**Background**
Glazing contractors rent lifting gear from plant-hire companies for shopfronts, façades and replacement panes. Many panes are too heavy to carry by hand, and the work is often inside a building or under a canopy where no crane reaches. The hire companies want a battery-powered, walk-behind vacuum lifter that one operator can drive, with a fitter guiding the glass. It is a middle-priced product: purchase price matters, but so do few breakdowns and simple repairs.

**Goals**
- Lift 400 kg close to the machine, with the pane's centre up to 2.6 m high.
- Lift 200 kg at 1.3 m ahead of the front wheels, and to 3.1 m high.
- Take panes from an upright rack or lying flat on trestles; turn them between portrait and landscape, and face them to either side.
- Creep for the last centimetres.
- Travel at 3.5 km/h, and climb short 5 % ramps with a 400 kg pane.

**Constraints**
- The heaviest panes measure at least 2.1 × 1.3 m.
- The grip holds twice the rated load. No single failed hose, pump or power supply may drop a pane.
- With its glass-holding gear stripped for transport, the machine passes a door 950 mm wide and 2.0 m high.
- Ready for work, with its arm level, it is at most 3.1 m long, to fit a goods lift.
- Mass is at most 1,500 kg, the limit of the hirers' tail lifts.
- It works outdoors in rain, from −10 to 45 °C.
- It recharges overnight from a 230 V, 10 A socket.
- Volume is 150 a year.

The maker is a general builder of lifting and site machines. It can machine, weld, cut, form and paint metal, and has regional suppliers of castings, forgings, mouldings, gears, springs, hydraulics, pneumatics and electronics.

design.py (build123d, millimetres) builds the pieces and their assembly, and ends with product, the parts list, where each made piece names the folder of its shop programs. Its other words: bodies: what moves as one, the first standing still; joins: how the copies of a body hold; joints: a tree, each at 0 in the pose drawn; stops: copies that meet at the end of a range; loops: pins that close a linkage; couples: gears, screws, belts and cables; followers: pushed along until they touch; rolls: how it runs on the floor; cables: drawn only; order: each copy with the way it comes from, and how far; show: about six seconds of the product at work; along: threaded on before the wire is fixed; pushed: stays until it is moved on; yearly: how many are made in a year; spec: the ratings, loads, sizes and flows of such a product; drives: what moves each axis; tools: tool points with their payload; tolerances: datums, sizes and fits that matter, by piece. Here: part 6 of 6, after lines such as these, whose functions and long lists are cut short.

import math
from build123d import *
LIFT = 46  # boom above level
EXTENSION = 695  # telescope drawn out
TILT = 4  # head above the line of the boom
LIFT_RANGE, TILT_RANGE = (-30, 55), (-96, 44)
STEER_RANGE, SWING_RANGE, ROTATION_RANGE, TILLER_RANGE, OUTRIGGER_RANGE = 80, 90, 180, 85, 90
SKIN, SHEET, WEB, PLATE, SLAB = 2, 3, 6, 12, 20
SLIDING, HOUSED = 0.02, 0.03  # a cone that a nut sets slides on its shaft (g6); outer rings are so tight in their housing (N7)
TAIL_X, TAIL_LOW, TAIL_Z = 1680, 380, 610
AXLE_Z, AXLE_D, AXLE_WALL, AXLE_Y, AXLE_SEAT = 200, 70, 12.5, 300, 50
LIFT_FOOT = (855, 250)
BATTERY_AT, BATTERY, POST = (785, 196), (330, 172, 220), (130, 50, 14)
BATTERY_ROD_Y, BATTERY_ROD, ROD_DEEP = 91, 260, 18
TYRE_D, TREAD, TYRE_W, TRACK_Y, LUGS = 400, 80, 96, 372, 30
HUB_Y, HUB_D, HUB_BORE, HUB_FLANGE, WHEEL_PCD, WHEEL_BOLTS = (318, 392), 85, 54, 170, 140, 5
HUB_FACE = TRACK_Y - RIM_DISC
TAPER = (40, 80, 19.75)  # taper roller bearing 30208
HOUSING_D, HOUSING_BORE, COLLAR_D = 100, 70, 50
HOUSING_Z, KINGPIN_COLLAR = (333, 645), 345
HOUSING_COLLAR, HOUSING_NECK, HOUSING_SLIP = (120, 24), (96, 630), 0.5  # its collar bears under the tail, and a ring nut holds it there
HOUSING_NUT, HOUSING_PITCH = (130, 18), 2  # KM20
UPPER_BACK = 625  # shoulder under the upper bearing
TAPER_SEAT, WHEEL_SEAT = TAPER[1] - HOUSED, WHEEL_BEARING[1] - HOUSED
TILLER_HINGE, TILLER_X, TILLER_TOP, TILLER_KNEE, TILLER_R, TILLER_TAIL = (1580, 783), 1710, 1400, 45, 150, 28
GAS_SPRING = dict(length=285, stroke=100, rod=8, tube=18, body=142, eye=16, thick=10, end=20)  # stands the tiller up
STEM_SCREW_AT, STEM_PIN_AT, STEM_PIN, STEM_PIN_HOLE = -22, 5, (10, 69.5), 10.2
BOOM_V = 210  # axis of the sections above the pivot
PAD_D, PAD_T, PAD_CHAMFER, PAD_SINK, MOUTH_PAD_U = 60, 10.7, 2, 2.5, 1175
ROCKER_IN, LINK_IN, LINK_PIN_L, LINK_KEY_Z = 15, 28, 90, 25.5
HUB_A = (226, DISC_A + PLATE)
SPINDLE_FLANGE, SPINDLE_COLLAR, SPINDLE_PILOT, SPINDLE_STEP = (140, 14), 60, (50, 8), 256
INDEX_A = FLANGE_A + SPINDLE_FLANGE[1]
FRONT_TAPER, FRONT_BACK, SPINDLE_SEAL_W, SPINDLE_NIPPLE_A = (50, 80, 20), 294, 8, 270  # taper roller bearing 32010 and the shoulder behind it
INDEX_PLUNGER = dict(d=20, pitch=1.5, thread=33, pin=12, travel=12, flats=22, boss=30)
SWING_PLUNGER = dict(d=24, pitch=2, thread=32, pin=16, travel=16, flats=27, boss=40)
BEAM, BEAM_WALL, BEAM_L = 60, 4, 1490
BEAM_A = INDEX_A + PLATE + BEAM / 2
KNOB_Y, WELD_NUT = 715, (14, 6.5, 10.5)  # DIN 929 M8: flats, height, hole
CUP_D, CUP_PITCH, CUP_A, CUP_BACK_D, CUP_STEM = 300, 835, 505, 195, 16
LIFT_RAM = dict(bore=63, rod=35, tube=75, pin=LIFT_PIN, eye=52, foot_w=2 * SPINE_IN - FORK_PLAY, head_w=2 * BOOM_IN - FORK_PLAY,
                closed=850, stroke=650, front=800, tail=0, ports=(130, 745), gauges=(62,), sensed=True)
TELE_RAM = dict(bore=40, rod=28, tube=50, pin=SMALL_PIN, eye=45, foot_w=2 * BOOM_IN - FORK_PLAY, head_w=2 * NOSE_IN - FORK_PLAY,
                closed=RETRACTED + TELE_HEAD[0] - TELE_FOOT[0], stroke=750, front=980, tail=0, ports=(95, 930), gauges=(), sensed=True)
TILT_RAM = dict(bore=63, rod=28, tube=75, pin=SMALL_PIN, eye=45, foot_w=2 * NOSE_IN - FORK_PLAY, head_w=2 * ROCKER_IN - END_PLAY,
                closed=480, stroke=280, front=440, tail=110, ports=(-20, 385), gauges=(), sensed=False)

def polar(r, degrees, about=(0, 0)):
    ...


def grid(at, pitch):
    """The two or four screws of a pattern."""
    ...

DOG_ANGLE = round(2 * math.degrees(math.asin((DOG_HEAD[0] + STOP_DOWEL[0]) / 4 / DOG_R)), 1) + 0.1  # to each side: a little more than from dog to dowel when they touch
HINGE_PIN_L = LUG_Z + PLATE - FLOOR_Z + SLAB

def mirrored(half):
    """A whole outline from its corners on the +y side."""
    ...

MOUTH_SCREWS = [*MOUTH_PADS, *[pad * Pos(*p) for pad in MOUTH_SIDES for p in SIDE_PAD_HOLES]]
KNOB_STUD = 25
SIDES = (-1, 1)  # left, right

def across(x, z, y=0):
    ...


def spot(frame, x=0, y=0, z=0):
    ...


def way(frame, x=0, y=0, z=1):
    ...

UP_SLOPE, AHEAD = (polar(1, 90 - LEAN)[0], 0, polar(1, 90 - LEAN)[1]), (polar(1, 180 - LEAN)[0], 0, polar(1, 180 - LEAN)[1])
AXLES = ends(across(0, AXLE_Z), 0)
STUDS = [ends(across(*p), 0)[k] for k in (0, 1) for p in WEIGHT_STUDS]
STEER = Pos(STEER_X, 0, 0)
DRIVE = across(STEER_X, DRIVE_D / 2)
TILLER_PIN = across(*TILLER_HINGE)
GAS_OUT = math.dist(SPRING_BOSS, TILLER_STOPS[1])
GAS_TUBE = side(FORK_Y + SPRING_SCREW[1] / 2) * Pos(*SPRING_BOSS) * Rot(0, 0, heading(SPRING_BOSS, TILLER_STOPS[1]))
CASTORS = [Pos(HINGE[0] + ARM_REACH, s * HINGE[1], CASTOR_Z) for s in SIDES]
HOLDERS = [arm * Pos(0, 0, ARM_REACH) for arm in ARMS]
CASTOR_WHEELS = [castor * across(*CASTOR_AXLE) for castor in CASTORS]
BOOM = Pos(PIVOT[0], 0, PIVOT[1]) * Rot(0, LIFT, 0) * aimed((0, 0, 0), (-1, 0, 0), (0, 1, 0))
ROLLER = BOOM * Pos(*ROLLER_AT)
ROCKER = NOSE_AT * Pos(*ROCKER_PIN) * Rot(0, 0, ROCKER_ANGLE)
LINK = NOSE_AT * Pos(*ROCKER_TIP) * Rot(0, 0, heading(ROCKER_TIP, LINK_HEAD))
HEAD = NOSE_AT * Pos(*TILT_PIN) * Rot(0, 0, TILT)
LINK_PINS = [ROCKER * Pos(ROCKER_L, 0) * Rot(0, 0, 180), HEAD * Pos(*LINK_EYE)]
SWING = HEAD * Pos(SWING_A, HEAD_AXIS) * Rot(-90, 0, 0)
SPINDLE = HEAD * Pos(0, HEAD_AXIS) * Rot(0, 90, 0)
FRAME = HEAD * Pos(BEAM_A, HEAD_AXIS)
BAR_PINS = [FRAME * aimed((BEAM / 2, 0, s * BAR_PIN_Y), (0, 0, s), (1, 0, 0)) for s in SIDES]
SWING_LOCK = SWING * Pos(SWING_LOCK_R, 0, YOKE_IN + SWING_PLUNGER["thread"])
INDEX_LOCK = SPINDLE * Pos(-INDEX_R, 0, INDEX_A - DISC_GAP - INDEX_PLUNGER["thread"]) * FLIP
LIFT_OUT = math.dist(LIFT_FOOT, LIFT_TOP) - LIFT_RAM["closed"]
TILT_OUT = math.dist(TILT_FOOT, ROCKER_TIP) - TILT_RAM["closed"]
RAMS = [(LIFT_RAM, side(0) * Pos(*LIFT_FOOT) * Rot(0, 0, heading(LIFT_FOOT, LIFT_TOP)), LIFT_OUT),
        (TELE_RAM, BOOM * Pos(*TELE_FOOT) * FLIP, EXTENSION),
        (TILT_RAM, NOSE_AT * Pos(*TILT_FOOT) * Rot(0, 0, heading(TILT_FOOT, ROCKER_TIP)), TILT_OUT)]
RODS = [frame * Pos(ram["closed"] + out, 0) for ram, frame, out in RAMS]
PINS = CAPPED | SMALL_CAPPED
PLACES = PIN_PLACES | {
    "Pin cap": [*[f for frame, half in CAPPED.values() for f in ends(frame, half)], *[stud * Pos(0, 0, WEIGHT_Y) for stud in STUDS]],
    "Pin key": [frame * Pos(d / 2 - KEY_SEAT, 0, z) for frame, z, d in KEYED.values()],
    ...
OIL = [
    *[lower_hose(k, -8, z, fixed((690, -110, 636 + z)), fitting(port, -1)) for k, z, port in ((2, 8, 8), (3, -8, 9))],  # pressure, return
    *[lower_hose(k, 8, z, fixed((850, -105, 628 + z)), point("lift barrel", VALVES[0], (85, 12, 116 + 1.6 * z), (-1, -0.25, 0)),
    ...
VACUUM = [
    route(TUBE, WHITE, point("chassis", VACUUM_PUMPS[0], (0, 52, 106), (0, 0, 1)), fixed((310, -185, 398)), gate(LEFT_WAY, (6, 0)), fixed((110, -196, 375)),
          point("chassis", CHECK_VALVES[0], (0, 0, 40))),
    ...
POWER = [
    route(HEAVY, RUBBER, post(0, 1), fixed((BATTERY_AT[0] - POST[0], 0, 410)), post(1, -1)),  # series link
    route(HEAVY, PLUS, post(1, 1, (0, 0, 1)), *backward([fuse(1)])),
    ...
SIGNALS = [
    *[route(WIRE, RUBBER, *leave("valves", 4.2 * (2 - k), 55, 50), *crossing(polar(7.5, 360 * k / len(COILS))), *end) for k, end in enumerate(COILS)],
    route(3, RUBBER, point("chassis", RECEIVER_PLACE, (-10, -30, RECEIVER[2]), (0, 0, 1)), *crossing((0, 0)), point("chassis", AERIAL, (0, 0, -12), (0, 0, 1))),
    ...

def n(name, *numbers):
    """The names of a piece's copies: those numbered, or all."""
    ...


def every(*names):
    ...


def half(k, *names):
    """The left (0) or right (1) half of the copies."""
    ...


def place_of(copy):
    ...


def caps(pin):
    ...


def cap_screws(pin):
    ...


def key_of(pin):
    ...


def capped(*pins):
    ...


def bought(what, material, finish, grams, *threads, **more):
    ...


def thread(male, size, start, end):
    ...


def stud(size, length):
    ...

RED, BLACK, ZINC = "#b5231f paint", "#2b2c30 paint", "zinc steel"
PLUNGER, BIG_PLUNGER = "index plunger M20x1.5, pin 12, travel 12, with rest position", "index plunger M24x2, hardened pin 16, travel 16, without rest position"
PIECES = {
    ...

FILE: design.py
    "Swing plunger body": bought(BIG_PLUNGER, "zinc steel", ZINC, 90, stud((SWING_PLUNGER["d"], SWING_PLUNGER["pitch"]), SWING_PLUNGER["thread"])),
    "Swing plunger pin": bought(BIG_PLUNGER, "steel pin, blackened, with a pa6 knob", "black", 112),
    "Index plunger body": bought(PLUNGER, "zinc steel", ZINC, 66, stud((INDEX_PLUNGER["d"], INDEX_PLUNGER["pitch"]), INDEX_PLUNGER["thread"])),
    "Index plunger pin": bought(PLUNGER, "steel pin, blackened, with a pa6 knob", "black", 66),
    "Weld nut": bought("hexagon weld nut M8, DIN 929", "mild steel S235", RED, 6, thread(False, 8, (0, 0, WELD_NUT[1]), (0, 0, -0.9))),
    "Bar pin": bought("clevis pin ISO2341 B 12 x 70, 3.2 mm cross hole, zinc-plated", "free-cutting steel", ZINC, 71),
    "Bar clip": bought("R-clip 2.5 mm, for 9 to 13 mm pin, DIN11024, zinc-plated", "spring steel", ZINC, 4, flexible=True),

    "Tube plug": bought("ribbed tube plug 50 x 50", "LDPE", "#8f1b1a plastic", 12),
    "Star knob": bought("star knob 40, M8x25", "PA6 on steel", "black plastic", 26, stud(8, KNOB_STUD)),
}
PIECES["Floor plate"]["threads"] = [thread(False, 8, (x, y, SLAB), (x, y, 0)) for x, y in mirrored(grid(BATTERY_AT, (0, 2 * BATTERY_ROD_Y)))]
PIECES["Kingpin housing"]["threads"] = [thread(True, (HOUSING_D, HOUSING_PITCH), (0, 0, HOUSING_NECK[1]), (0, 0, TAIL_Z - 2 * HOUSING_PITCH))]

HANDS = ("left", "right")
MOUTH_PAD_SCREWS, TAIL_PAD_SCREWS = n("Pad screw, thread lock")[:len(MOUTH_SCREWS)], n("Pad screw, thread lock")[len(MOUTH_SCREWS):]
BODIES = {
    "chassis": ["Floor plate-1"],
    **{f"{hand} wheel": half(k, "Wheel hub", "Hub circlip", "Wheel bearing outer", "Front rim", "Front tyre", "Wheel bolt, thread lock") for k, hand in enumerate(HANDS)},
    "steering": [*every("Kingpin", "Kingpin flange", "Drive bolt, thread lock", "Drive motor", "Drive brake", "Tiller hub", "Tiller fork", "Tiller stop", "Hub bolt", "Hub nut",
                        "Spring stop", "Tiller bolt", "Tiller nut", "Tiller switch", "Switch nut"), "Spring screw, thread lock-1", *n("Taper bearing cone", 1, 2), "Bearing nut-1", "Grease nipple-2"],
    "drive wheel": every("Drive wheel", "Drive tyre"),
    "tiller": [*every("Tiller arm", "Tiller sleeve", "Spring boss", "Thrust washer", "Tiller grommet", "Tiller head", "Belly switch", "Throttle wing", "Head screw"), "Spring screw, thread lock-2"],
    "gas spring tube": n("Gas spring tube"),
    "gas spring rod": n("Gas spring rod"),
    **{f"{hand} outrigger": half(k, "Outrigger block", "Outrigger arm", "Castor socket", "Stem screw") for k, hand in enumerate(HANDS)},
    **{f"{hand} castor holder": half(k, "Castor stem", "Holder end", "Castor seat", "Castor plate", "Castor bolt, thread lock") for k, hand in enumerate(HANDS)},
    **{f"{hand} castor pin": half(k, "Castor pin") for k, hand in enumerate(HANDS)},
    **{f"{hand} castor fork": half(k, "Castor fork") for k, hand in enumerate(HANDS)},
    **{f"{hand} castor wheel": half(k, "Castor hub", "Castor tyre") for k, hand in enumerate(HANDS)},
    **{f"{hand} drop pin": half(k, "Drop pin") for k, hand in enumerate(HANDS)},
    "boom": [*every("Outer boom", "Pivot cheek", "Lift cheek", "Cheek bridge", "Lifting bar", "Collar side", "Collar top", "Boom tail", "Boom tail side", "Mouth pad", "Pad insert", "Pipe clamp", "Clamp bolt",
                    "Mouth side pad", "Boom pipe", "Pipe union", "Hose clip"), *MOUTH_PAD_SCREWS, "Pad shim-1", *half(0, "Side shim"), "Tube clip-1",
             *n("Clip screw, thread lock", 1, 2), *capped("Boom pin-1", "Lift head pin-1", "Telescope pin-1", "Roller pin-1")],
    "roller": every("Mouth roller", "Roller bush", "Roller shim"),
    "lift barrel": ["Lift cylinder barrel-1", "Holding valve-1", "Port elbow-1", "Load sensor-1", "Lift stroke sensor-1", *n("Lift eye bush", 1, 2)],
    "lift rod": ["Lift cylinder rod-1", *n("Lift eye bush", 3, 4)],
    "inner boom": [*every("Inner boom", "Inner end", "Nose plate", "Tail pad", "Tail side pad"), *TAIL_PAD_SCREWS, *n("Pad shim", 2, 3), *half(1, "Side shim"),
                   *capped(*n("Nose pin"))],
    "telescope barrel": ["Telescope cylinder barrel-1", "Holding valve-2", "Port elbow-2", "Telescope stroke sensor-1", *n("Eye bush", 1, 2)],
    "telescope rod": ["Telescope cylinder rod-1", *n("Eye bush", 3, 4)],
    "tilt barrel": ["Tilt cylinder barrel-1", "Holding valve-3", "Port elbow-3", *n("Eye bush", 5, 6)],
    "tilt rod": ["Tilt cylinder rod-1", "Eye bush-7"],
    "rocker": [*n("Rocker plate"), *half(0, "Nose boss", "Nose bush", "Nose shim", "Link pin", "Circlip"), *key_of("Link pin-1")],
    **{f"{hand} link": [*half(k, "Curved link"), *n("Link bush", k + 1, k + 3)] for k, hand in enumerate(HANDS)},
    "head": [*every("Head lug", "Swing quadrant", "Swing boss", "Swing bush", "Swing washer"), *half(1, "Nose boss", "Nose bush", "Nose shim", "Link pin", "Circlip"), *key_of("Link pin-2")],
    "yoke": [*every("Lower yoke", "Upper yoke", "Swing peg", "Yoke disc", "Spindle housing", "Plunger boss", "Swing lock boss", "Index plunger body", "Swing plunger body", "Spindle cover",
                    "Spindle cover screw", "Front bearing cup", "Spindle seal"), "Taper bearing cup-3", "Grease nipple-3", *capped("Swing pin-1")],
    "swing lock": n("Swing plunger pin"),
    "rotation lock": n("Index plunger pin"),
    "stop dog": n("Stop dog"),
    "cup frame": [*every("Spindle", "Front bearing cone", "Spindle screw, thread lock", "Index disc", "Stop dowel", "Frame beam", "Cup bar", "Bar stub", "Tube plug", "Weld nut", "Star knob",
                         "Suction cup pad", "Suction cup back", "Cup spring", "Cup nut", "Cup cock", "Vacuum manifold", "Manifold screw, thread lock"),
                  "Taper bearing cone-3", "Bearing nut-2", "Tube clip-2", "Clip screw, thread lock-3"],
    **{f"{hand} bar pin": half(k, "Bar pin", "Bar washer", "Bar clip") for k, hand in enumerate(HANDS)},
}


def join(kind, firsts, seconds):
    """Each of the first copies to each of the second."""
    return [[a, b, kind] for a in firsts for b in seconds]


def paired(kind, firsts, seconds):
    """Each of the first copies to its share of the second."""
    return [[a, seconds[k * len(seconds) // len(firsts)], kind] for k, a in enumerate(firsts)]


PANELS = every("Left side panel", "Right side panel")
JOINS = [  # MAG fillets; covers and boxes are TIG welded and ground smooth
    *join("weld", every("Spine plate", "Nose side", "Nose front", "Front wall", "Bulkhead", "Ledge") + PANELS, n("Floor plate")),
    *join("weld", every("Tail top", "Tail bottom", "Tail end", "Axle tube", "Pump bracket", "Bulkhead"), n("Spine plate")),
    *join("weld", every("Axle tube", "Nose front", "Nose deck"), n("Nose side")),
    *paired("weld", n("Weight stud"), n("Spine plate")), *join("weld", every("Battery stop", "Outrigger stop"), n("Floor plate")),
    *join("weld", n("Steering stop"), n("Tail bottom")), *join("weld", n("Stub axle"), n("Axle tube")),
    *join("weld", every("Column web", "Column cap", "Pivot boss"), n("Spine plate")), *join("weld", n("Column web"), every("Tail top", "Column cap")), ["Pendant lug-1", "Column web-2", "weld"],
    *join("weld", n("Hinge post"), n("Floor plate")), *paired("weld", n("Outrigger lug"), n("Hinge post")),
    *join("weld", PANELS, every("Front wall", "Bulkhead")), *paired("weld", n("Outrigger lug"), n("Spine plate")), *paired("weld", n("Outrigger lug"), PANELS),
    *join("weld", n("Hood top"), every("Left hood bevel", "Right hood bevel")), *paired("weld", n("Hood rim"), every("Left hood bevel", "Right hood bevel")),
    *join("weld", n("Nose cover"), n("Nose cover side")),
    *join("weld", n("Valve box"), every("Valve box top", "Valve box bottom")), *join("weld", n("Control box"), every("Control box top", "Control box bottom")),
    ["Kingpin-1", "Kingpin flange-1", "weld"], *join("weld", n("Tiller fork"), every("Tiller hub", "Tiller stop", "Spring stop")), *join("weld", every("Tiller sleeve", "Spring boss"), n("Tiller arm")),
    *paired("weld", n("Outrigger block"), n("Outrigger arm")), *paired("weld", n("Castor socket"), n("Outrigger arm")),
    *paired("weld", n("Castor stem"), n("Holder end")), *paired("weld", n("Castor seat"), n("Holder end")),
    *join("weld", every("Pivot cheek", "Lift cheek", "Collar side", "Collar top", "Boom tail side"), n("Outer boom")),
    *join("weld", every("Cheek bridge", "Lifting bar"), n("Lift cheek")), *join("weld", n("Collar top"), n("Collar side")), *join("weld", n("Boom tail"), n("Boom tail side")),
    *join("weld", every("Nose plate", "Inner end"), n("Inner boom")),
    *join("weld", n("Rocker plate"), ["Nose boss-1"]), *join("weld", n("Head lug"), ["Nose boss-2", *n("Swing quadrant")]), *join("weld", n("Swing quadrant"), n("Swing boss")),
    *join("weld", every("Lower yoke", "Upper yoke", "Spindle housing", "Plunger boss"), n("Yoke disc")), ["Swing lock boss-1", "Upper yoke-1", "weld"], ["Swing peg-1", "Lower yoke-1", "weld"],
    ["Frame beam-1", "Index disc-1", "weld"], *paired("weld", n("Bar stub"), n("Cup bar")), *join("weld", n("Weld nut"), n("Frame beam")),
    *join("press", n("Boom bush"), n("Pivot boss")), *paired("press", n("Nose bush"), n("Nose boss")), *join("press", n("Swing bush"), n("Swing boss")),
    *join("press", n("Roller bush"), n("Mouth roller")), *paired("press", n("Link bush"), 2 * n("Curved link")),
    *paired("press", n("Lift eye bush"), every("Lift cylinder barrel", "Lift cylinder rod")), ["Eye bush-7", "Tilt cylinder rod-1", "press"],
    *paired("press", n("Eye bush")[:-1], every("Telescope cylinder barrel", "Telescope cylinder rod", "Tilt cylinder barrel")),
    *paired("press", n("Wheel bearing outer"), n("Wheel hub")), *join("press", [*n("Taper bearing cup", 1, 2), "Kingpin seal-1"], n("Kingpin housing")),
    *join("press", ["Taper bearing cup-3", "Front bearing cup-1", "Spindle seal-1"], n("Spindle housing")), ["Stop dowel-1", "Index disc-1", "press"],
    ["Taper bearing cone-1", "Kingpin-1", "glue"], ["Front bearing cone-1", "Spindle-1", "glue"],  # the cones at the shoulders slide on, and retaining compound keeps them from creeping
    *join("press", every("Inlet cap", "Inlet boot"), n("Charging inlet")), *paired("glue", n("Lid gasket"), n("Box lid")),
    ["Pad insert-1", "Mouth pad-1", "press"], *paired("press", n("Pad insert")[1:], n("Mouth side pad")), *paired("press", n("Tube plug"), n("Cup bar")),
    *paired("press", n("Lid nut"), every("Valve box", "Control box")), *paired("clamp", n("Bar clip"), n("Bar pin")),
    *paired("press", n("Cross sleeve") * 2, n("Spine plate")),  # pushed in by hand, and held by its rubber's grip
    *paired("crimp", n("Hood nut"), 2 * PANELS),  # rivet nuts, set with a pulling tool
    *paired("crimp", n("Pipe union"), n("Boom pipe")),  # a cutting ring that the union's nut closes
    *[[pipe, clamp, "clamp"] for k in (0, 1) for pipe in half(k, "Boom pipe") for clamp in n("Pipe clamp", k + 1, k + 3)],
    *join("press", every("Vacuum switch", "Battery gauge"), n("Control box top")),  # held by their own panel clips
    *paired("rests", n("Counterweight"), 2 * n("Ledge")), *paired("rests", n("Counterweight"), 2 * n("Weight stud", 2, 4)),  # the studs are 1 mm short, so their caps also squeeze the stack
    *join("rests", n("Battery"), n("Floor plate")),  # it stands between four stops, and its clamp holds it down
    ["Pendant magnet-1", "Pendant-1", "glue"], ["Pendant magnet-1", "Pendant lug-1", "magnet"],
]


def hinge(name, carrier, moves, frame, span=None, **more):
    return {"name": name, "type": "hinge", "on": carrier, "moves": moves, "at": spot(frame), "axis": way(frame), **({"range": list(span)} if span else {}), **more}


def slide(name, carrier, moves, frame, axis, span, **more):
    return {"name": name, "type": "slide", "on": carrier, "moves": moves, "at": spot(frame), "axis": way(frame, *axis), "range": [round(v, 2) for v in span], **more}


PIN_OUT = STEM_PIN[1] + 2.5
JOINTS = [
    *[hinge(f"{hand} wheel", "chassis", f"{hand} wheel", across(0, AXLE_Z, s * TRACK_Y)) for s, hand in zip(SIDES, HANDS)],
    hinge("steer", "chassis", "steering", STEER * Pos(0, 0, TAIL_Z), (-STEER_RANGE, STEER_RANGE)),
    hinge("drive", "steering", "drive wheel", DRIVE),
    # The gas spring keeps no setting but the upright one: it presses the tiller to its stop with 27 N m, against 6 N m of weight; a hand holds it lower
    hinge("tiller", "steering", "tiller", TILLER_PIN, (0, TILLER_RANGE), holds_by=["Gas spring tube-1", "Gas spring rod-1"]),
    hinge("gas spring tube", "tiller", "gas spring tube", GAS_TUBE),
    slide("gas spring rod", "gas spring tube", "gas spring rod", PLACES["Gas spring rod"][0], (1, 0, 0), (GAS_SPRING["length"] - GAS_SPRING["stroke"] - GAS_OUT, GAS_SPRING["length"] - GAS_OUT)),
    hinge("lift", "chassis", "boom", BOOM, [a - LIFT for a in LIFT_RANGE]),
    hinge("lift barrel", "chassis", "lift barrel", across(*LIFT_FOOT)),
    slide("lift rod", "lift barrel", "lift rod", RODS[0], (1, 0, 0), (-LIFT_OUT, LIFT_RAM["stroke"] - LIFT_OUT)),
    slide("telescope", "boom", "inner boom", BOOM * Pos(MOUTH_PAD_U, BOOM_V), (1, 0, 0), (-EXTENSION, TELE_RAM["stroke"] - EXTENSION)),
    hinge("telescope barrel", "boom", "telescope barrel", RAMS[1][1]),
    slide("telescope rod", "telescope barrel", "telescope rod", RODS[1], (1, 0, 0), (-EXTENSION, TELE_RAM["stroke"] - EXTENSION)),
    hinge("roller", "boom", "roller", ROLLER),
    hinge("tilt", "inner boom", "head", HEAD, [a - TILT for a in TILT_RANGE]),
    hinge("rocker", "inner boom", "rocker", ROCKER),
    *[hinge(f"{hand} link", "rocker", f"{hand} link", LINK * Pos(0, 0, s * (LINK_IN + PLATE / 2))) for s, hand in zip(SIDES, HANDS)],
    hinge("tilt barrel", "inner boom", "tilt barrel", RAMS[2][1]),
    slide("tilt rod", "tilt barrel", "tilt rod", RODS[2], (1, 0, 0), (-TILT_OUT, TILT_RAM["stroke"] - TILT_OUT)),
    slide("swing lock", "yoke", "swing lock", SWING_LOCK, (0, 0, 1), (0, SWING_PLUNGER["travel"]), holds_by=["Swing plunger body-1", "Swing plunger pin-1"]),
    slide("rotation lock", "yoke", "rotation lock", INDEX_LOCK, (0, 0, 1), (0, INDEX_PLUNGER["travel"]), holds_by=["Index plunger body-1", "Index plunger pin-1"]),
    hinge("swing", "head", "yoke", SWING, (-SWING_RANGE, SWING_RANGE), after={"swing lock": SWING_PLUNGER["travel"]}, holds_by=["Swing plunger pin-1", "Swing quadrant-2"]),
    hinge("rotation", "yoke", "cup frame", SPINDLE * Pos(0, 0, sum(HUB_A) / 2), (-ROTATION_RANGE, ROTATION_RANGE), after={"rotation lock": INDEX_PLUNGER["travel"]},
          holds_by=["Index plunger pin-1", "Index disc-1"]),
    # The dog keeps no setting: it lies at the low end of its curved slot until the frame, turned by hand, pushes it to the other
    hinge("stop dog", "yoke", "stop dog", SPINDLE * Pos(0, 0, HUB_A[1]), (0, 2 * DOG_ANGLE), holds_by="hand"),
    *[hinge(f"{hand} bar pin", "cup frame", f"{hand} bar pin", pin * Pos(0, 0, -BEAM / 2), slack=True) for hand, pin in zip(HANDS, BAR_PINS)],
    # For use, each arm swings out, and its castor holder is unpinned, turned over and pinned again
    *[joint for k, (s, hand) in enumerate(zip(SIDES, HANDS)) for joint in (
        slide(f"{hand} drop pin", "chassis", f"{hand} drop pin", PLACES["Drop pin"][k], (0, 0, 1), (0, HINGE_PIN_L), loose=True),
        hinge(f"{hand} outrigger", "chassis", f"{hand} outrigger", PLACES["Outrigger pin"][k] * Rot(90 * (1 - s), 0, 0), (0, OUTRIGGER_RANGE)),
        slide(f"{hand} castor pin", f"{hand} outrigger", f"{hand} castor pin", PLACES["Castor pin"][k], (0, 0, 1), (0, PIN_OUT), comes_out=True, after={f"{hand} outrigger": OUTRIGGER_RANGE}),
        hinge(f"{hand} castor holder", f"{hand} outrigger", f"{hand} castor holder", HOLDERS[k], after={f"{hand} outrigger": OUTRIGGER_RANGE, f"{hand} castor pin": PIN_OUT},
              holds_by=[f"Castor pin-{k + 1}", f"Castor stem-{k + 1}"]),
        hinge(f"{hand} castor", f"{hand} castor holder", f"{hand} castor fork", CASTORS[k], after={f"{hand} outrigger": OUTRIGGER_RANGE}),
        hinge(f"{hand} castor wheel", f"{hand} castor fork", f"{hand} castor wheel", CASTOR_WHEELS[k]))],
]

UP, DOWN, FRONT, REAR, LEFT, RIGHT = [0, 0, 1], [0, 0, -1], [-1, 0, 0], [1, 0, 0], [0, -1, 0], [0, 1, 0]


def put(copies, source=None, travel=None):
    return [{"put": [copy], **({"from": list(source), "travel": travel} if source else {})} for copy in copies]


def together(copies, source, travel):
    return [{"put": copies, "from": list(source), "travel": travel}]


def along(copies, travel, sense=1):
    """Each copy comes in along its own z; those that come the same way share a step."""
    steps = {}
    for copy in copies:
        steps.setdefault(tuple(v + 0.0 for v in way(place_of(copy), 0, 0, sense)), []).append(copy)
    return [{"put": same, "from": list(source), "travel": travel} for source, same in steps.items()]


def sideways(name, travel):
    return [*put(half(0, name), LEFT, travel), *put(half(1, name), RIGHT, travel)]


def group(name, steps, source, travel):
    return [{"group": name, "steps": steps}, {"put": [f"@{name}"], **({"from": list(source), "travel": travel} if travel else {"path": source})}]


def pinned(pin, sense=1):
    return [*along([pin], 2 * PINS[pin][1] + 10, sense), *along(key_of(pin), 15), *along(caps(pin), 10), *along(cap_screws(pin), 35)]


def ram_steps(name, k, bushes, *extras):
    unit = [f"{name} {part}-1" for part in ("cylinder barrel", "cylinder rod", "stroke sensor") if f"{name} {part}" in PLACES]
    return [{"put": unit}, *along(bushes, 40, -1), *along([*extras], 20), *along([f"Holding valve-{k}"], 20), *along([f"Port elbow-{k}"], 20)]


OUT, OVER, TO_GLASS, HEAD_UP = way(BOOM, 1, 0, 0), way(BOOM, 0, 1, 0), way(HEAD, 1, 0, 0), way(HEAD, 0, 1, 0)
BACK, UNDER, FROM_GLASS, HEAD_DOWN = [[-v for v in direction] for direction in (OUT, OVER, TO_GLASS, HEAD_UP)]

ORDER = [
    # chassis weldment
    *put(n("Floor plate")), *put(n("Battery stop"), UP, 30),
    *[s for k, hand in enumerate(HANDS) for s in group(f"{hand} spine", [*put(half(k, "Spine plate")), *along(half(k, "Weight stud"), 20)], UP, 480)],
    *put(n("Tail bottom"), DOWN, 60), *put(n("Tail top"), UP, 60), *put(n("Tail end"), REAR, 60), *put(n("Steering stop"), DOWN, 40),
    *put(n("Nose side"), UP, 150), *put(n("Axle tube"), LEFT, 620), *along(n("Stub axle"), 100), *put(n("Nose front"), FRONT, 40), *put(n("Nose deck"), UP, 60), *put(n("Pump bracket"), UP, 60),
    *put(["Column web-1"], FRONT, 60), *put(["Column web-2"], REAR, 60), *put(n("Column cap"), UP, 240), *put(n("Pivot boss"), LEFT, 160), *put(n("Pendant lug"), REAR, 60),
    *put(n("Front wall"), UP, 160), *put(n("Bulkhead"), UP_SLOPE, 500), *sideways("Ledge", 280), *put(n("Hinge post"), UP, 60), *put(PANELS[:1], LEFT, 120), *put(PANELS[1:], RIGHT, 120), *sideways("Outrigger lug", 360),
    *along(n("Outrigger stop"), 50, -1), *along(n("Post bolt, thread lock"), 25), *along(n("Cable clip screw"), 25),
    *[{"put": n(name), "path": [[0, -30, 0], [0, 0, 500]]} for name in ("Cable clip", "Cable clip nut")],
    *along(n("Boom bush"), 50, -1), *along(n("Hood nut"), 20), *along(n("Wall grommet"), 20), *along(n("Tail grommet"), 25),
    *along(n("Charging inlet"), 45), *along(n("Inlet screw"), 15), *along(n("Inlet cap"), 15), *along(n("Inlet boot"), 30, -1), *along(n("Horn"), 15),
    *along(n("Earth lug"), 10), *along(n("Earth screw, thread lock"), 15),
    *along(n("Battery isolator"), 70), *along(n("Isolator screw, thread lock"), 15), *along(n("Load limiter"), 20), *along(n("Limiter screw, thread lock"), 15),
    # front wheels
    *[s for k, hand in enumerate(HANDS) for s in group(f"{hand} hub", [
        *put(half(k, "Wheel hub")), *along([f"Wheel bearing outer-{2 * k + 1}", f"Wheel bearing inner-{2 * k + 1}"], 30, -1), *along(half(k, "Hub circlip"), 15, -1),
        *along(half(k, "Bearing spacer"), 70),
        *along([f"Wheel bearing outer-{2 * k + 2}", f"Wheel bearing inner-{2 * k + 2}"], 30)], way(AXLES[k]), 120)],
    *along(n("Axle washer"), 40), *along(n("Axle nut"), 40),
    # supply units
    *along(n("Vacuum reservoir"), 150), *along(n("Vacuum pump"), 450), *along(n("Foot screw, thread lock"), 15), *along(n("Check valve"), 15), *along(n("Pump switch"), 15), *along(n("Grip valve"), 15),
    *group("power unit", [*put(n("Pump block")), *put(n("Pump motor"), LEFT, 20), *put(n("Oil tank"), RIGHT, 20), *along(n("Flange bolt"), 290)], UP, 500),
    *along(n("Pump screw"), 30), *along(n("Hose fitting", 9, 10), 20),
    *group("nose cover", [*put(n("Nose cover")), *sideways("Nose cover side", 20)], UP, 250), *along(n("Cover screw"), 15),
    *along(every("Front rim", "Front tyre"), 120), *along(n("Wheel bolt, thread lock"), 30),
    # steering
    *put(n("Kingpin housing"), DOWN, 280), *along(n("Housing nut"), 45), *along(["Grease nipple-1"], 10),
    *along(["Taper bearing cup-1", "Taper bearing cone-1"], 50), *put(n("Kingpin seal"), DOWN, 25),
    *group("drive", [*put(n("Kingpin flange")), *put(n("Kingpin"), UP, 20), *together(every("Drive motor", "Drive brake", "Drive wheel", "Drive tyre"), DOWN, 20), *along(n("Drive bolt, thread lock"), 35)], DOWN, 420),
    *along(["Taper bearing cup-2", "Taper bearing cone-2"], 120), *along(["Bearing nut-1"], 100),
    *group("tiller foot", [*put(n("Tiller hub")), *sideways("Tiller fork", 40), *put(every("Tiller stop", "Spring stop"), LEFT, 70), *along(["Grease nipple-2"], 10)], UP, 110),
    *along(n("Hub bolt"), 70), *along(n("Hub nut"), 25),
    # counterweights, from a hoist before the boxes are in its way
    *put(n("Counterweight", 1, 3), LEFT, 280), *put(n("Counterweight", 2, 4), RIGHT, 280), *along(n("Hoist plug"), 20),
    *along(n("Pin cap")[-len(STUDS):], 10), *along(n("Cap screw, thread lock")[-len(STUDS):], 35),
    # boxes
    *group("valve box", [*put(n("Valve box")), *along(half(0, "Lid nut"), 10), *put(n("Valve box top"), UP, 20), *put(n("Valve box bottom"), DOWN, 20)], LEFT, 280), *along(half(0, "Box screw"), 30),
    {"put": every("Valve bank", "Solenoid valve"), "path": [[-80, 0, 0], [0, -260, 0]]}, *along(n("Bank screw"), 30), *along(n("Hose fitting", *range(1, 9)), 20),
    *along(every("Relief valve", "Creep valve", "Bypass valve", "Tilt pull relief", "Tilt push relief"), 25), *along(n("Aerial"), 20), *along(n("Aerial nut"), 15),
    *group("control box", [*put(n("Control box")), *along(half(1, "Lid nut"), 10), *put(n("Control box top"), UP, 20), *put(n("Control box bottom"), DOWN, 20)], RIGHT, 280),
    *group("control panel", [*put(n("Mounting plate")), *along(every("Traction controller", "Main contactor", "Radio receiver"), 20), *along(n("Unit screw"), 15),
                             *along(n("Board standoff"), 15), *along(n("Valve board"), 20), *along(n("Board screw"), 15)], RIGHT, 280), *along(half(1, "Box screw"), 30),
    *put(n("Cross sleeve"), RIGHT, 350), *along(n("Box grommet"), 15), *along(n("Cable gland"), 15), *along(n("Gland nut"), 15),
    *along(every("Emergency stop button", "Emergency stop head"), 30), *along(n("Key switch"), 30), *along(n("Contact block"), 20, -1), *along(every("Vacuum switch", "Battery gauge"), 55),
    *[s for k in (0, 1) for s in along(half(k, "Vacuum gauge", "Gauge dial"), 15)], {"put": n("Gauge fitting"), "path": [[-25, 0, 0], [0, 120, 0]]},
    *along(n("Sounder"), 50), *along(n("Sounder nut"), 45),
    *[s for k, hand in enumerate(HANDS) for s in group(f"{hand} lid", [*put(half(k, "Box lid")), *along(half(k, "Lid gasket"), 10, -1)], (LEFT, RIGHT)[k], 30)],
    *along(n("Lid screw"), 15), *group("pendant", [*put(n("Pendant")), *put(n("Pendant magnet"), RIGHT, 10)], [[0, -20, 0], [200, 0, 0]], None),
    # boom
    *group("lift cylinder", ram_steps("Lift", 1, n("Lift eye bush"), "Load sensor-1"), way(RAMS[0][1], 1, 0, 0), 700), *pinned("Lift foot pin-1"), *along(n("Pivot shim"), 10),
    *group("boom", [
        *put(n("Outer boom")), *group("boom tail", [*put(n("Boom tail")), *sideways("Boom tail side", 20)], BACK, 40),
        *sideways("Pivot cheek", 30), *put(n("Collar top"), OVER, 30), *sideways("Collar side", 30), *sideways("Lift cheek", 30), *put(every("Cheek bridge", "Lifting bar"), OVER, 100),
        *group("inner boom", [*put(n("Inner boom")), *put(n("Inner end"), OUT, 30), *sideways("Nose plate", 30), *along([*n("Pad shim", 2, 3), *half(1, "Side shim")], 20),
                              *along(every("Tail pad", "Tail side pad"), 20), *along(TAIL_PAD_SCREWS, 25)], OUT, 750),
        *[s for pad, inserts, shim, aside in (("Mouth pad-1", (1,), "Pad shim-1", OVER), ("Mouth side pad-1", (2, 3), "Side shim-1", RIGHT), ("Mouth side pad-2", (4, 5), "Side shim-2", LEFT))
          for s in group(pad.lower(), [*put([pad]), *along(n("Pad insert", *inserts), 15), *along([shim], 10, -1)], [[160 * v for v in OUT], [120 * v for v in aside]], None)],
        *along(MOUTH_PAD_SCREWS, 25),
        *group("roller", [*put(n("Mouth roller")), *along(n("Roller bush"), 35, -1)], UNDER, 100), *together(n("Roller shim"), UNDER, 100), *pinned("Roller pin-1"),
        *group("telescope cylinder", ram_steps("Telescope", 2, n("Eye bush", 1, 2, 3, 4)), UNDER, 250), *pinned("Telescope pin-1"), *pinned("Nose pin-1"),
        *along(n("Pipe clamp"), 20), *along(n("Clamp bolt"), 50), *together(n("Boom pipe"), BACK, 1250), *along(n("Pipe union"), 25)], OVER, 300),
    *pinned("Boom pin-1"), *pinned("Lift head pin-1"),
    # tilt linkage and head
    *group("tilt cylinder", ram_steps("Tilt", 3, n("Eye bush", 5, 6, 7)), OVER, 120), *pinned("Nose pin-2"),
    *group("rocker", [*put(["Nose boss-1"]), *sideways("Rocker plate", 50), *along(half(0, "Nose bush"), 35, -1)], OUT, 400),
    *together(half(0, "Nose shim"), UNDER, 120), *pinned("Nose pin-3"),
    *group("head", [*put(["Nose boss-2"]), *sideways("Head lug", 50), *put(["Swing quadrant-1"], HEAD_DOWN, 60), *put(["Swing quadrant-2"], HEAD_UP, 60), *put(n("Swing boss"), HEAD_UP, 150),
                    *along(half(1, "Nose bush"), 35, -1), *along(n("Swing bush"), 40, -1), *along(n("Swing washer"), 10)], OUT, 150),
    *together(half(1, "Nose shim"), UNDER, 120), *pinned("Nose pin-4"),
    *[s for pin in n("Link pin") for s in group(pin.lower(), [*put([pin]), *put(key_of(pin), way(place_of(pin), 1, 0, 0), 10)], RIGHT, 110)],
    *[s for k, hand in enumerate(HANDS) for s in group(f"{hand} link", [*put(half(k, "Curved link")), *along(n("Link bush", k + 1, k + 3), 20, -1)], (LEFT, RIGHT)[k], 120)],
    *along(n("Circlip"), 12),
    *group("yoke", [
        *put(n("Yoke disc")), *put(n("Spindle housing"), FROM_GLASS, 30), *put(n("Plunger boss"), FROM_GLASS, 40), *put(n("Lower yoke"), FROM_GLASS, 30), *put(n("Upper yoke"), FROM_GLASS, 30),
        *put(n("Swing lock boss"), HEAD_UP, 30), *put(n("Swing peg"), HEAD_DOWN, 40), *along(["Grease nipple-3"], 10), *along(every("Front bearing cup", "Front bearing cone"), 45),
        *put(n("Spindle seal"), TO_GLASS, 20), *put(n("Spindle"), TO_GLASS, 130), *along(["Taper bearing cup-3", "Taper bearing cone-3"], 40), *along(["Bearing nut-2"], 25),
        *put(n("Spindle cover"), FROM_GLASS, 130), *along(n("Spindle cover screw"), 35), *along(n("Stop dog"), 30),
        *group("frame", [*put(n("Index disc")), *put(n("Frame beam"), TO_GLASS, 30), *along(n("Weld nut"), 10), *along(n("Stop dowel"), 25)], TO_GLASS, 30),
        *along(n("Spindle screw, thread lock"), 35)], TO_GLASS, 200),
    *pinned("Swing pin-1"), *along(every("Swing plunger body", "Swing plunger pin"), 60), *along(every("Index plunger body", "Index plunger pin"), 55),
    *[s for k, hand in enumerate(HANDS) for s in group(f"{hand} cup bar", [*put(half(k, "Cup bar")), *along(half(k, "Bar stub"), 30), *along(half(k, "Tube plug"), 25)], (LEFT, RIGHT)[k], 280)],
    *along(n("Bar pin"), 80), *along(n("Bar washer"), 15), *[s for clip in n("Bar clip") for s in put([clip], way(place_of(clip), -1, 0, 0), 45)], *along(n("Star knob"), 25),
    *[s for k in range(1, 5) for s in group(f"cup {k}", [{"put": [f"Suction cup pad-{k}", f"Suction cup back-{k}"]}, *along([f"Cup spring-{k}"], 130, -1)], TO_GLASS, 120)],
    *along(n("Cup nut"), 50), *along(n("Cup cock"), 15), *along(n("Vacuum manifold"), 20), *along(n("Manifold screw, thread lock"), 15),
    *along(every("Hose clip", "Tube clip"), 15), *along(n("Clip screw, thread lock"), 15),
    # tiller, batteries, hood, outriggers
    *group("tiller", [*put(n("Tiller arm")), *put(n("Tiller sleeve"), LEFT, 50), *along(n("Spring boss"), 60), *along(n("Tiller grommet"), 8),
                      *together(every("Tiller head", "Belly switch", "Throttle wing"), UP, 70), *along(n("Head screw"), 15)],
           [polar(1, TILLER_KNEE)[0], 0, polar(1, TILLER_KNEE)[1]], 120),
    *together(n("Thrust washer"), REAR, 100), *along(n("Tiller bolt"), 90), *along(n("Tiller nut"), 30), *along(n("Tiller switch"), 15), *along(n("Switch nut"), 45),
    *together(every("Gas spring tube", "Gas spring rod"), RIGHT, 200), *along(n("Spring screw, thread lock"), 35),
    *along(n("Battery rod"), 30), *along(n("Battery"), 700), *along(n("Battery clamp"), 480), *along(n("Battery nut"), 480),
    *together(every("Charger", "Main fuse"), UP, 380), *along(n("Panel screw"), 15),
    *group("hood", [*put(n("Hood top")), *put(n("Left hood bevel"), LEFT, 30), *put(n("Right hood bevel"), RIGHT, 30), *sideways("Hood rim", 30)], [[-10, 0, 60], [-900, 0, 0]], None),
    *along(n("Hood screw"), 15),
    *[s for k, hand in enumerate(HANDS) for s in (
        *group(f"{hand} outrigger", [*put(half(k, "Outrigger arm")), *put(half(k, "Outrigger block"), FRONT, 20), *put(half(k, "Castor socket"), REAR, 20),
                                     *group(f"{hand} castor", [*put(half(k, "Castor seat")), *put(half(k, "Holder end"), DOWN, 20), *put(half(k, "Castor stem"), FRONT, 25),
                                                               *together(half(k, "Castor plate", "Castor fork", "Castor hub", "Castor tyre"), UP, 20), *along(half(k, "Castor bolt, thread lock"), 15)], REAR, 110),
                                     *along(half(k, "Stem screw"), 25), *along(half(k, "Castor pin"), 80)], (LEFT, RIGHT)[k], 100),
        *pinned(f"Outrigger pin-{k + 1}"))],
    *along(n("Drop pin"), 100),
]


def seats(datums, d, size, *levels):
    """Bearing seats about a piece's z."""
    return {"general": "ISO 2768-mK", "datums": datums, "features": [{"at": [d / 2, 0, z], "size": size, "ra": 0.8} for z in levels]}


product = {
    "name": "Mobile glass vacuum lifter, 400 kg, glazing robot",
    "yearly": 150,
    "pieces": PIECES,
    "bodies": BODIES,
    "joins": JOINS,
    "joints": JOINTS,
    "loops": [{"between": ["lift rod", "boom"], "at": spot(RODS[0]), "axis": RIGHT},
              {"between": ["telescope rod", "inner boom"], "at": spot(RODS[1]), "axis": RIGHT},
              *[{"between": [f"{hand} link", "head"], "at": spot(LINK_PINS[1], z=s * (LINK_IN + PLATE / 2)), "axis": RIGHT} for s, hand in zip(SIDES, HANDS)],
              {"between": ["tilt rod", "rocker"], "at": spot(LINK), "axis": RIGHT},
              {"between": ["gas spring rod", "steering"], "at": spot(PLACES["Gas spring rod"][0]), "axis": RIGHT}],
    "couples": [{"follows": "roller", "drive": "telescope", "between": ["Mouth roller-1", "Inner boom-1"], "friction": True}],
    "followers": [{"joint": "stop dog", "between": ["Stop dog-1", "Stop dowel-1"], "pushed": True}],
    "stops": [*[{"joint": "steer", "at": s * STEER_RANGE, "between": ["Kingpin flange-1", "Steering stop-1"]} for s in SIDES],
              *[{"joint": "tiller", "at": at, "between": ["Tiller arm-1", stop]} for at, stop in ((0, "Tiller stop-1"), (TILLER_RANGE, "Spring stop-1"))],
              *[{"joint": "swing", "at": s * SWING_RANGE, "between": ["Swing peg-1", "Swing quadrant-1"]} for s in SIDES],
              {"joint": "rotation", "at": -ROTATION_RANGE, "between": ["Stop dowel-1", "Stop dog-1"]},
              *[{"joint": joint, "at": at, "between": ["Stop dog-1", "Yoke disc-1"]} for joint, at in (("rotation", ROTATION_RANGE), ("stop dog", 0), ("stop dog", 2 * DOG_ANGLE))],
              *[{"joint": f"{hand} outrigger", "at": at, "between": [f"Outrigger block-{k + 1}", stop]}
                for k, hand in enumerate(HANDS) for at, stop in zip((OUTRIGGER_RANGE, 0), half(k, "Outrigger stop"))]],
    "rolls": {"along": FRONT, "wheels": [["left wheel", "Front tyre-1"], ["right wheel", "Front tyre-2"], ["drive", "Drive tyre-1"]]},
    # The cylinders' ratings are those at 160 bar (lasting) and at their relief valves, at their least lever: the lift pushing, the other two pulling.
    # Their speeds are means, with the fast key held: the lift takes the pump's whole flow, and the bank's flow controls set the other two.
    # The load limiter ends lifting at 55 degrees, 15 mm before the stroke does.
    # Elsewhere the ends of their strokes are the stops, and their counterbalance valves are the brakes
    "drives": [{"joint": "drive", "by": ["Drive motor-1", "Drive wheel-1"], "rated": 110, "peak": 300, "speed": 510, "brake": True},
               {"joint": "lift", "by": ["Lift cylinder barrel-1", "Lift cylinder rod-1"], "rated": 16100, "peak": 18200, "speed": 4, "brake": True},
               {"joint": "telescope", "by": ["Telescope cylinder barrel-1", "Telescope cylinder rod-1"], "rated": 10200, "peak": 11500, "speed": 60, "brake": True},
               {"joint": "tilt", "by": ["Tilt cylinder barrel-1", "Tilt cylinder rod-1"], "rated": 2300, "peak": 2330, "speed": 8, "brake": True}],
    "tools": [{"on": "Frame beam-1", "at": spot(FRAME, CUP_A - BEAM_A), "payload_kg": 400}],  # with the boom drawn in; 200 kg with it out

    # Oil: 5.5 l/min from the power unit to the valve bank, and from there a pair of lines to each cylinder's holding valve. Any valve command starts the pump.
    #   The bypass valve keeps 7 bar across the creep valve's orifice, which so passes 0.8 l/min, 20 to 30 mm/s at the cups, and spills the rest to the tank
    #   at the load's pressure, not the relief's. The fast key opens the creep valve, and the bypass shuts. The tilt has reliefs of its own, which its links and the spindle bear.
    # Load limiter: from both pressures at the lift's piston, and the strokes of lift and telescope, it works out the load's moment about the boom's pivot.
    #   Its limit is that of 110 % of the rated load, held upright at that angle and length: 400 kg drawn in, falling evenly to 200 kg right out.
    #   Contact 1 opens over the limit (PERMIT). Contact 2 opens with it, and closes again once the boom is right in, where the load cannot tip the machine (LOWER).
    #   Contact 3 opens at 55 degrees, without an alarm (RAISE). Boom in is never cut.
    #   Contact 4 closes with the boom right in and at most 5 degrees up, and so frees full speed with a pane.
    # Vacuum: two circuits, each pump - check valve - reservoir - grip valve - boom pipe - coiled tube - manifold - two diagonal cups.
    #   A pulse throws a grip valve to grip (cups to reservoir) or to release (reservoir shut, cups vented); without power it stays as it is.
    #   Each pump switch reads its reservoir and runs its pump from -65 to -75 kPa. Each gauge and vacuum switch reads the cups' side of its grip valve:
    #   held below -60 kPa, empty above -5 kPa. Release takes two keys: one feeds the coils, the other closes a switch of its own for each circuit.
    # Mains: fused and capped inlet to the charger; its earth goes to the chassis, on a spot left bare.
    # Rails, all 24 V from two 12 V 100 Ah batteries in series, which the 15 A charger feeds through a 25 A fuse:
    #   B+       150 A strip fuse and one pole of the master switch, 25 mm2, to the main contactor
    #   POWER    behind the contactor, 25 mm2: traction controller and oil pump motor (110 A, by its start contactor); travel is inhibited while the pump runs
    #   BOARD    20 A fuse at the battery and the switch's other pole, 2.5 mm2, to the valve board, where it parts into four fused branches:
    #   VACUUM   1 and 2, 5 A each: one circuit's pump, switches and grip coil; they stay on at a stop
    #   CONTROL  2 A: receiver, sounder, relays, and through the stop buttons of box and pendant, the key and the radio's stop relay, every command
    #   SAFE     10 A, through a relay that this stop chain holds: valve coils and pump contactor; its second contact, after the charger's interlock, is the controller's enable
    #   PERMIT   from SAFE, through a relay that the battery gauge (over 20 %), the limiter and both vacuum switches hold (both held, or both empty): boom out and fast.
    #            When it drops, the sounder goes, from CONTROL or, with that dead and the key on, from a 9 V cell on the board
    #   RAISE    from PERMIT, through the limiter: lift up
    #   LOWER    from SAFE, through the limiter: lift down and both tilts. Without PERMIT, tilt up runs only together with lift down
    # Loads and inputs:
    #   drive motor 62 A, 170 A at peak: controller M1, M2, two 25 mm2 leads down the tail     brake 1.2 A: controller's brake output, 2 x 1 mm2 down the tail
    #   main contactor coil 0.5 A, horn 1.5 A: controller's outputs             throttle, belly switch, horn key: controller, multicore up the tiller
    #   tiller switch: controller; upright or right down, it brakes             enable, inhibit, full speed (with both circuits empty, or by the limiter's contact 4): from the board's controller socket
    #   seven valve coils 1.1 A: valves socket, through the column              oil pump contactor 1 A: valves socket, through the bulkhead
    #   vacuum pump 1.7 A, grip and release coil 0.25 A each, pump switch, vacuum switch: that circuit's socket, through bulkhead and front wall
    #   stop button, key, sounder, battery gauge: panel socket                  limiter 0.15 A, charger's interlock, receiver, pendant: the sockets of those names
    #   load sensor and both stroke sensors: fed and read by the limiter        aerial: coax through the column
    "cables": [*OIL, *VACUUM, *POWER, *SIGNALS],
    "order": ORDER,
    "show": [{"move": {"telescope": -EXTENSION, "lift": -LIFT, "tilt": -TILT}, "seconds": 1.6},
             {"move": {"roll": 600, "tiller": 65}, "seconds": 1.2},
             {"move": {"rotation lock": INDEX_PLUNGER["travel"], "swing lock": SWING_PLUNGER["travel"], "lift": -28, "tilt": -22}, "seconds": 0.7},
             {"move": {"rotation": 90, "steer": 35}, "seconds": 1},
             {"move": {"rotation": 0, "swing": 30, "steer": 0}, "seconds": 1},
             {"move": {"swing": 0, "tiller": 0, "lift": -10, "tilt": -40, "telescope": 0}, "seconds": 1.2},
             {"move": {"rotation lock": 0, "swing lock": 0, "lift": 8, "tilt": 32, "telescope": 50}, "seconds": 1.3}],
    "tolerances": {"Kingpin": seats([(TAPER[0] / 2 + 2, 0, KINGPIN_COLLAR)], TAPER[0] - SLIDING, "js6", KINGPIN_COLLAR + 10, UPPER_BACK + 10),
                   "Spindle": seats([(SPINDLE_COLLAR / 2 + 10, 0, INDEX_A)], FRONT_TAPER[0] - SLIDING, "js6", FRONT_BACK + 10),
                   "Wheel hub": seats([(HUB_D / 2 + 5, 0, HUB_FACE)], WHEEL_SEAT, "H7", HUB_Y[0] + 8, HUB_Y[1] - 8)},
    "spec": {"grams": 1280000, "volts": 24, "watts": 3200, "use": "outdoor", "celsius": [-10, 45]},
}
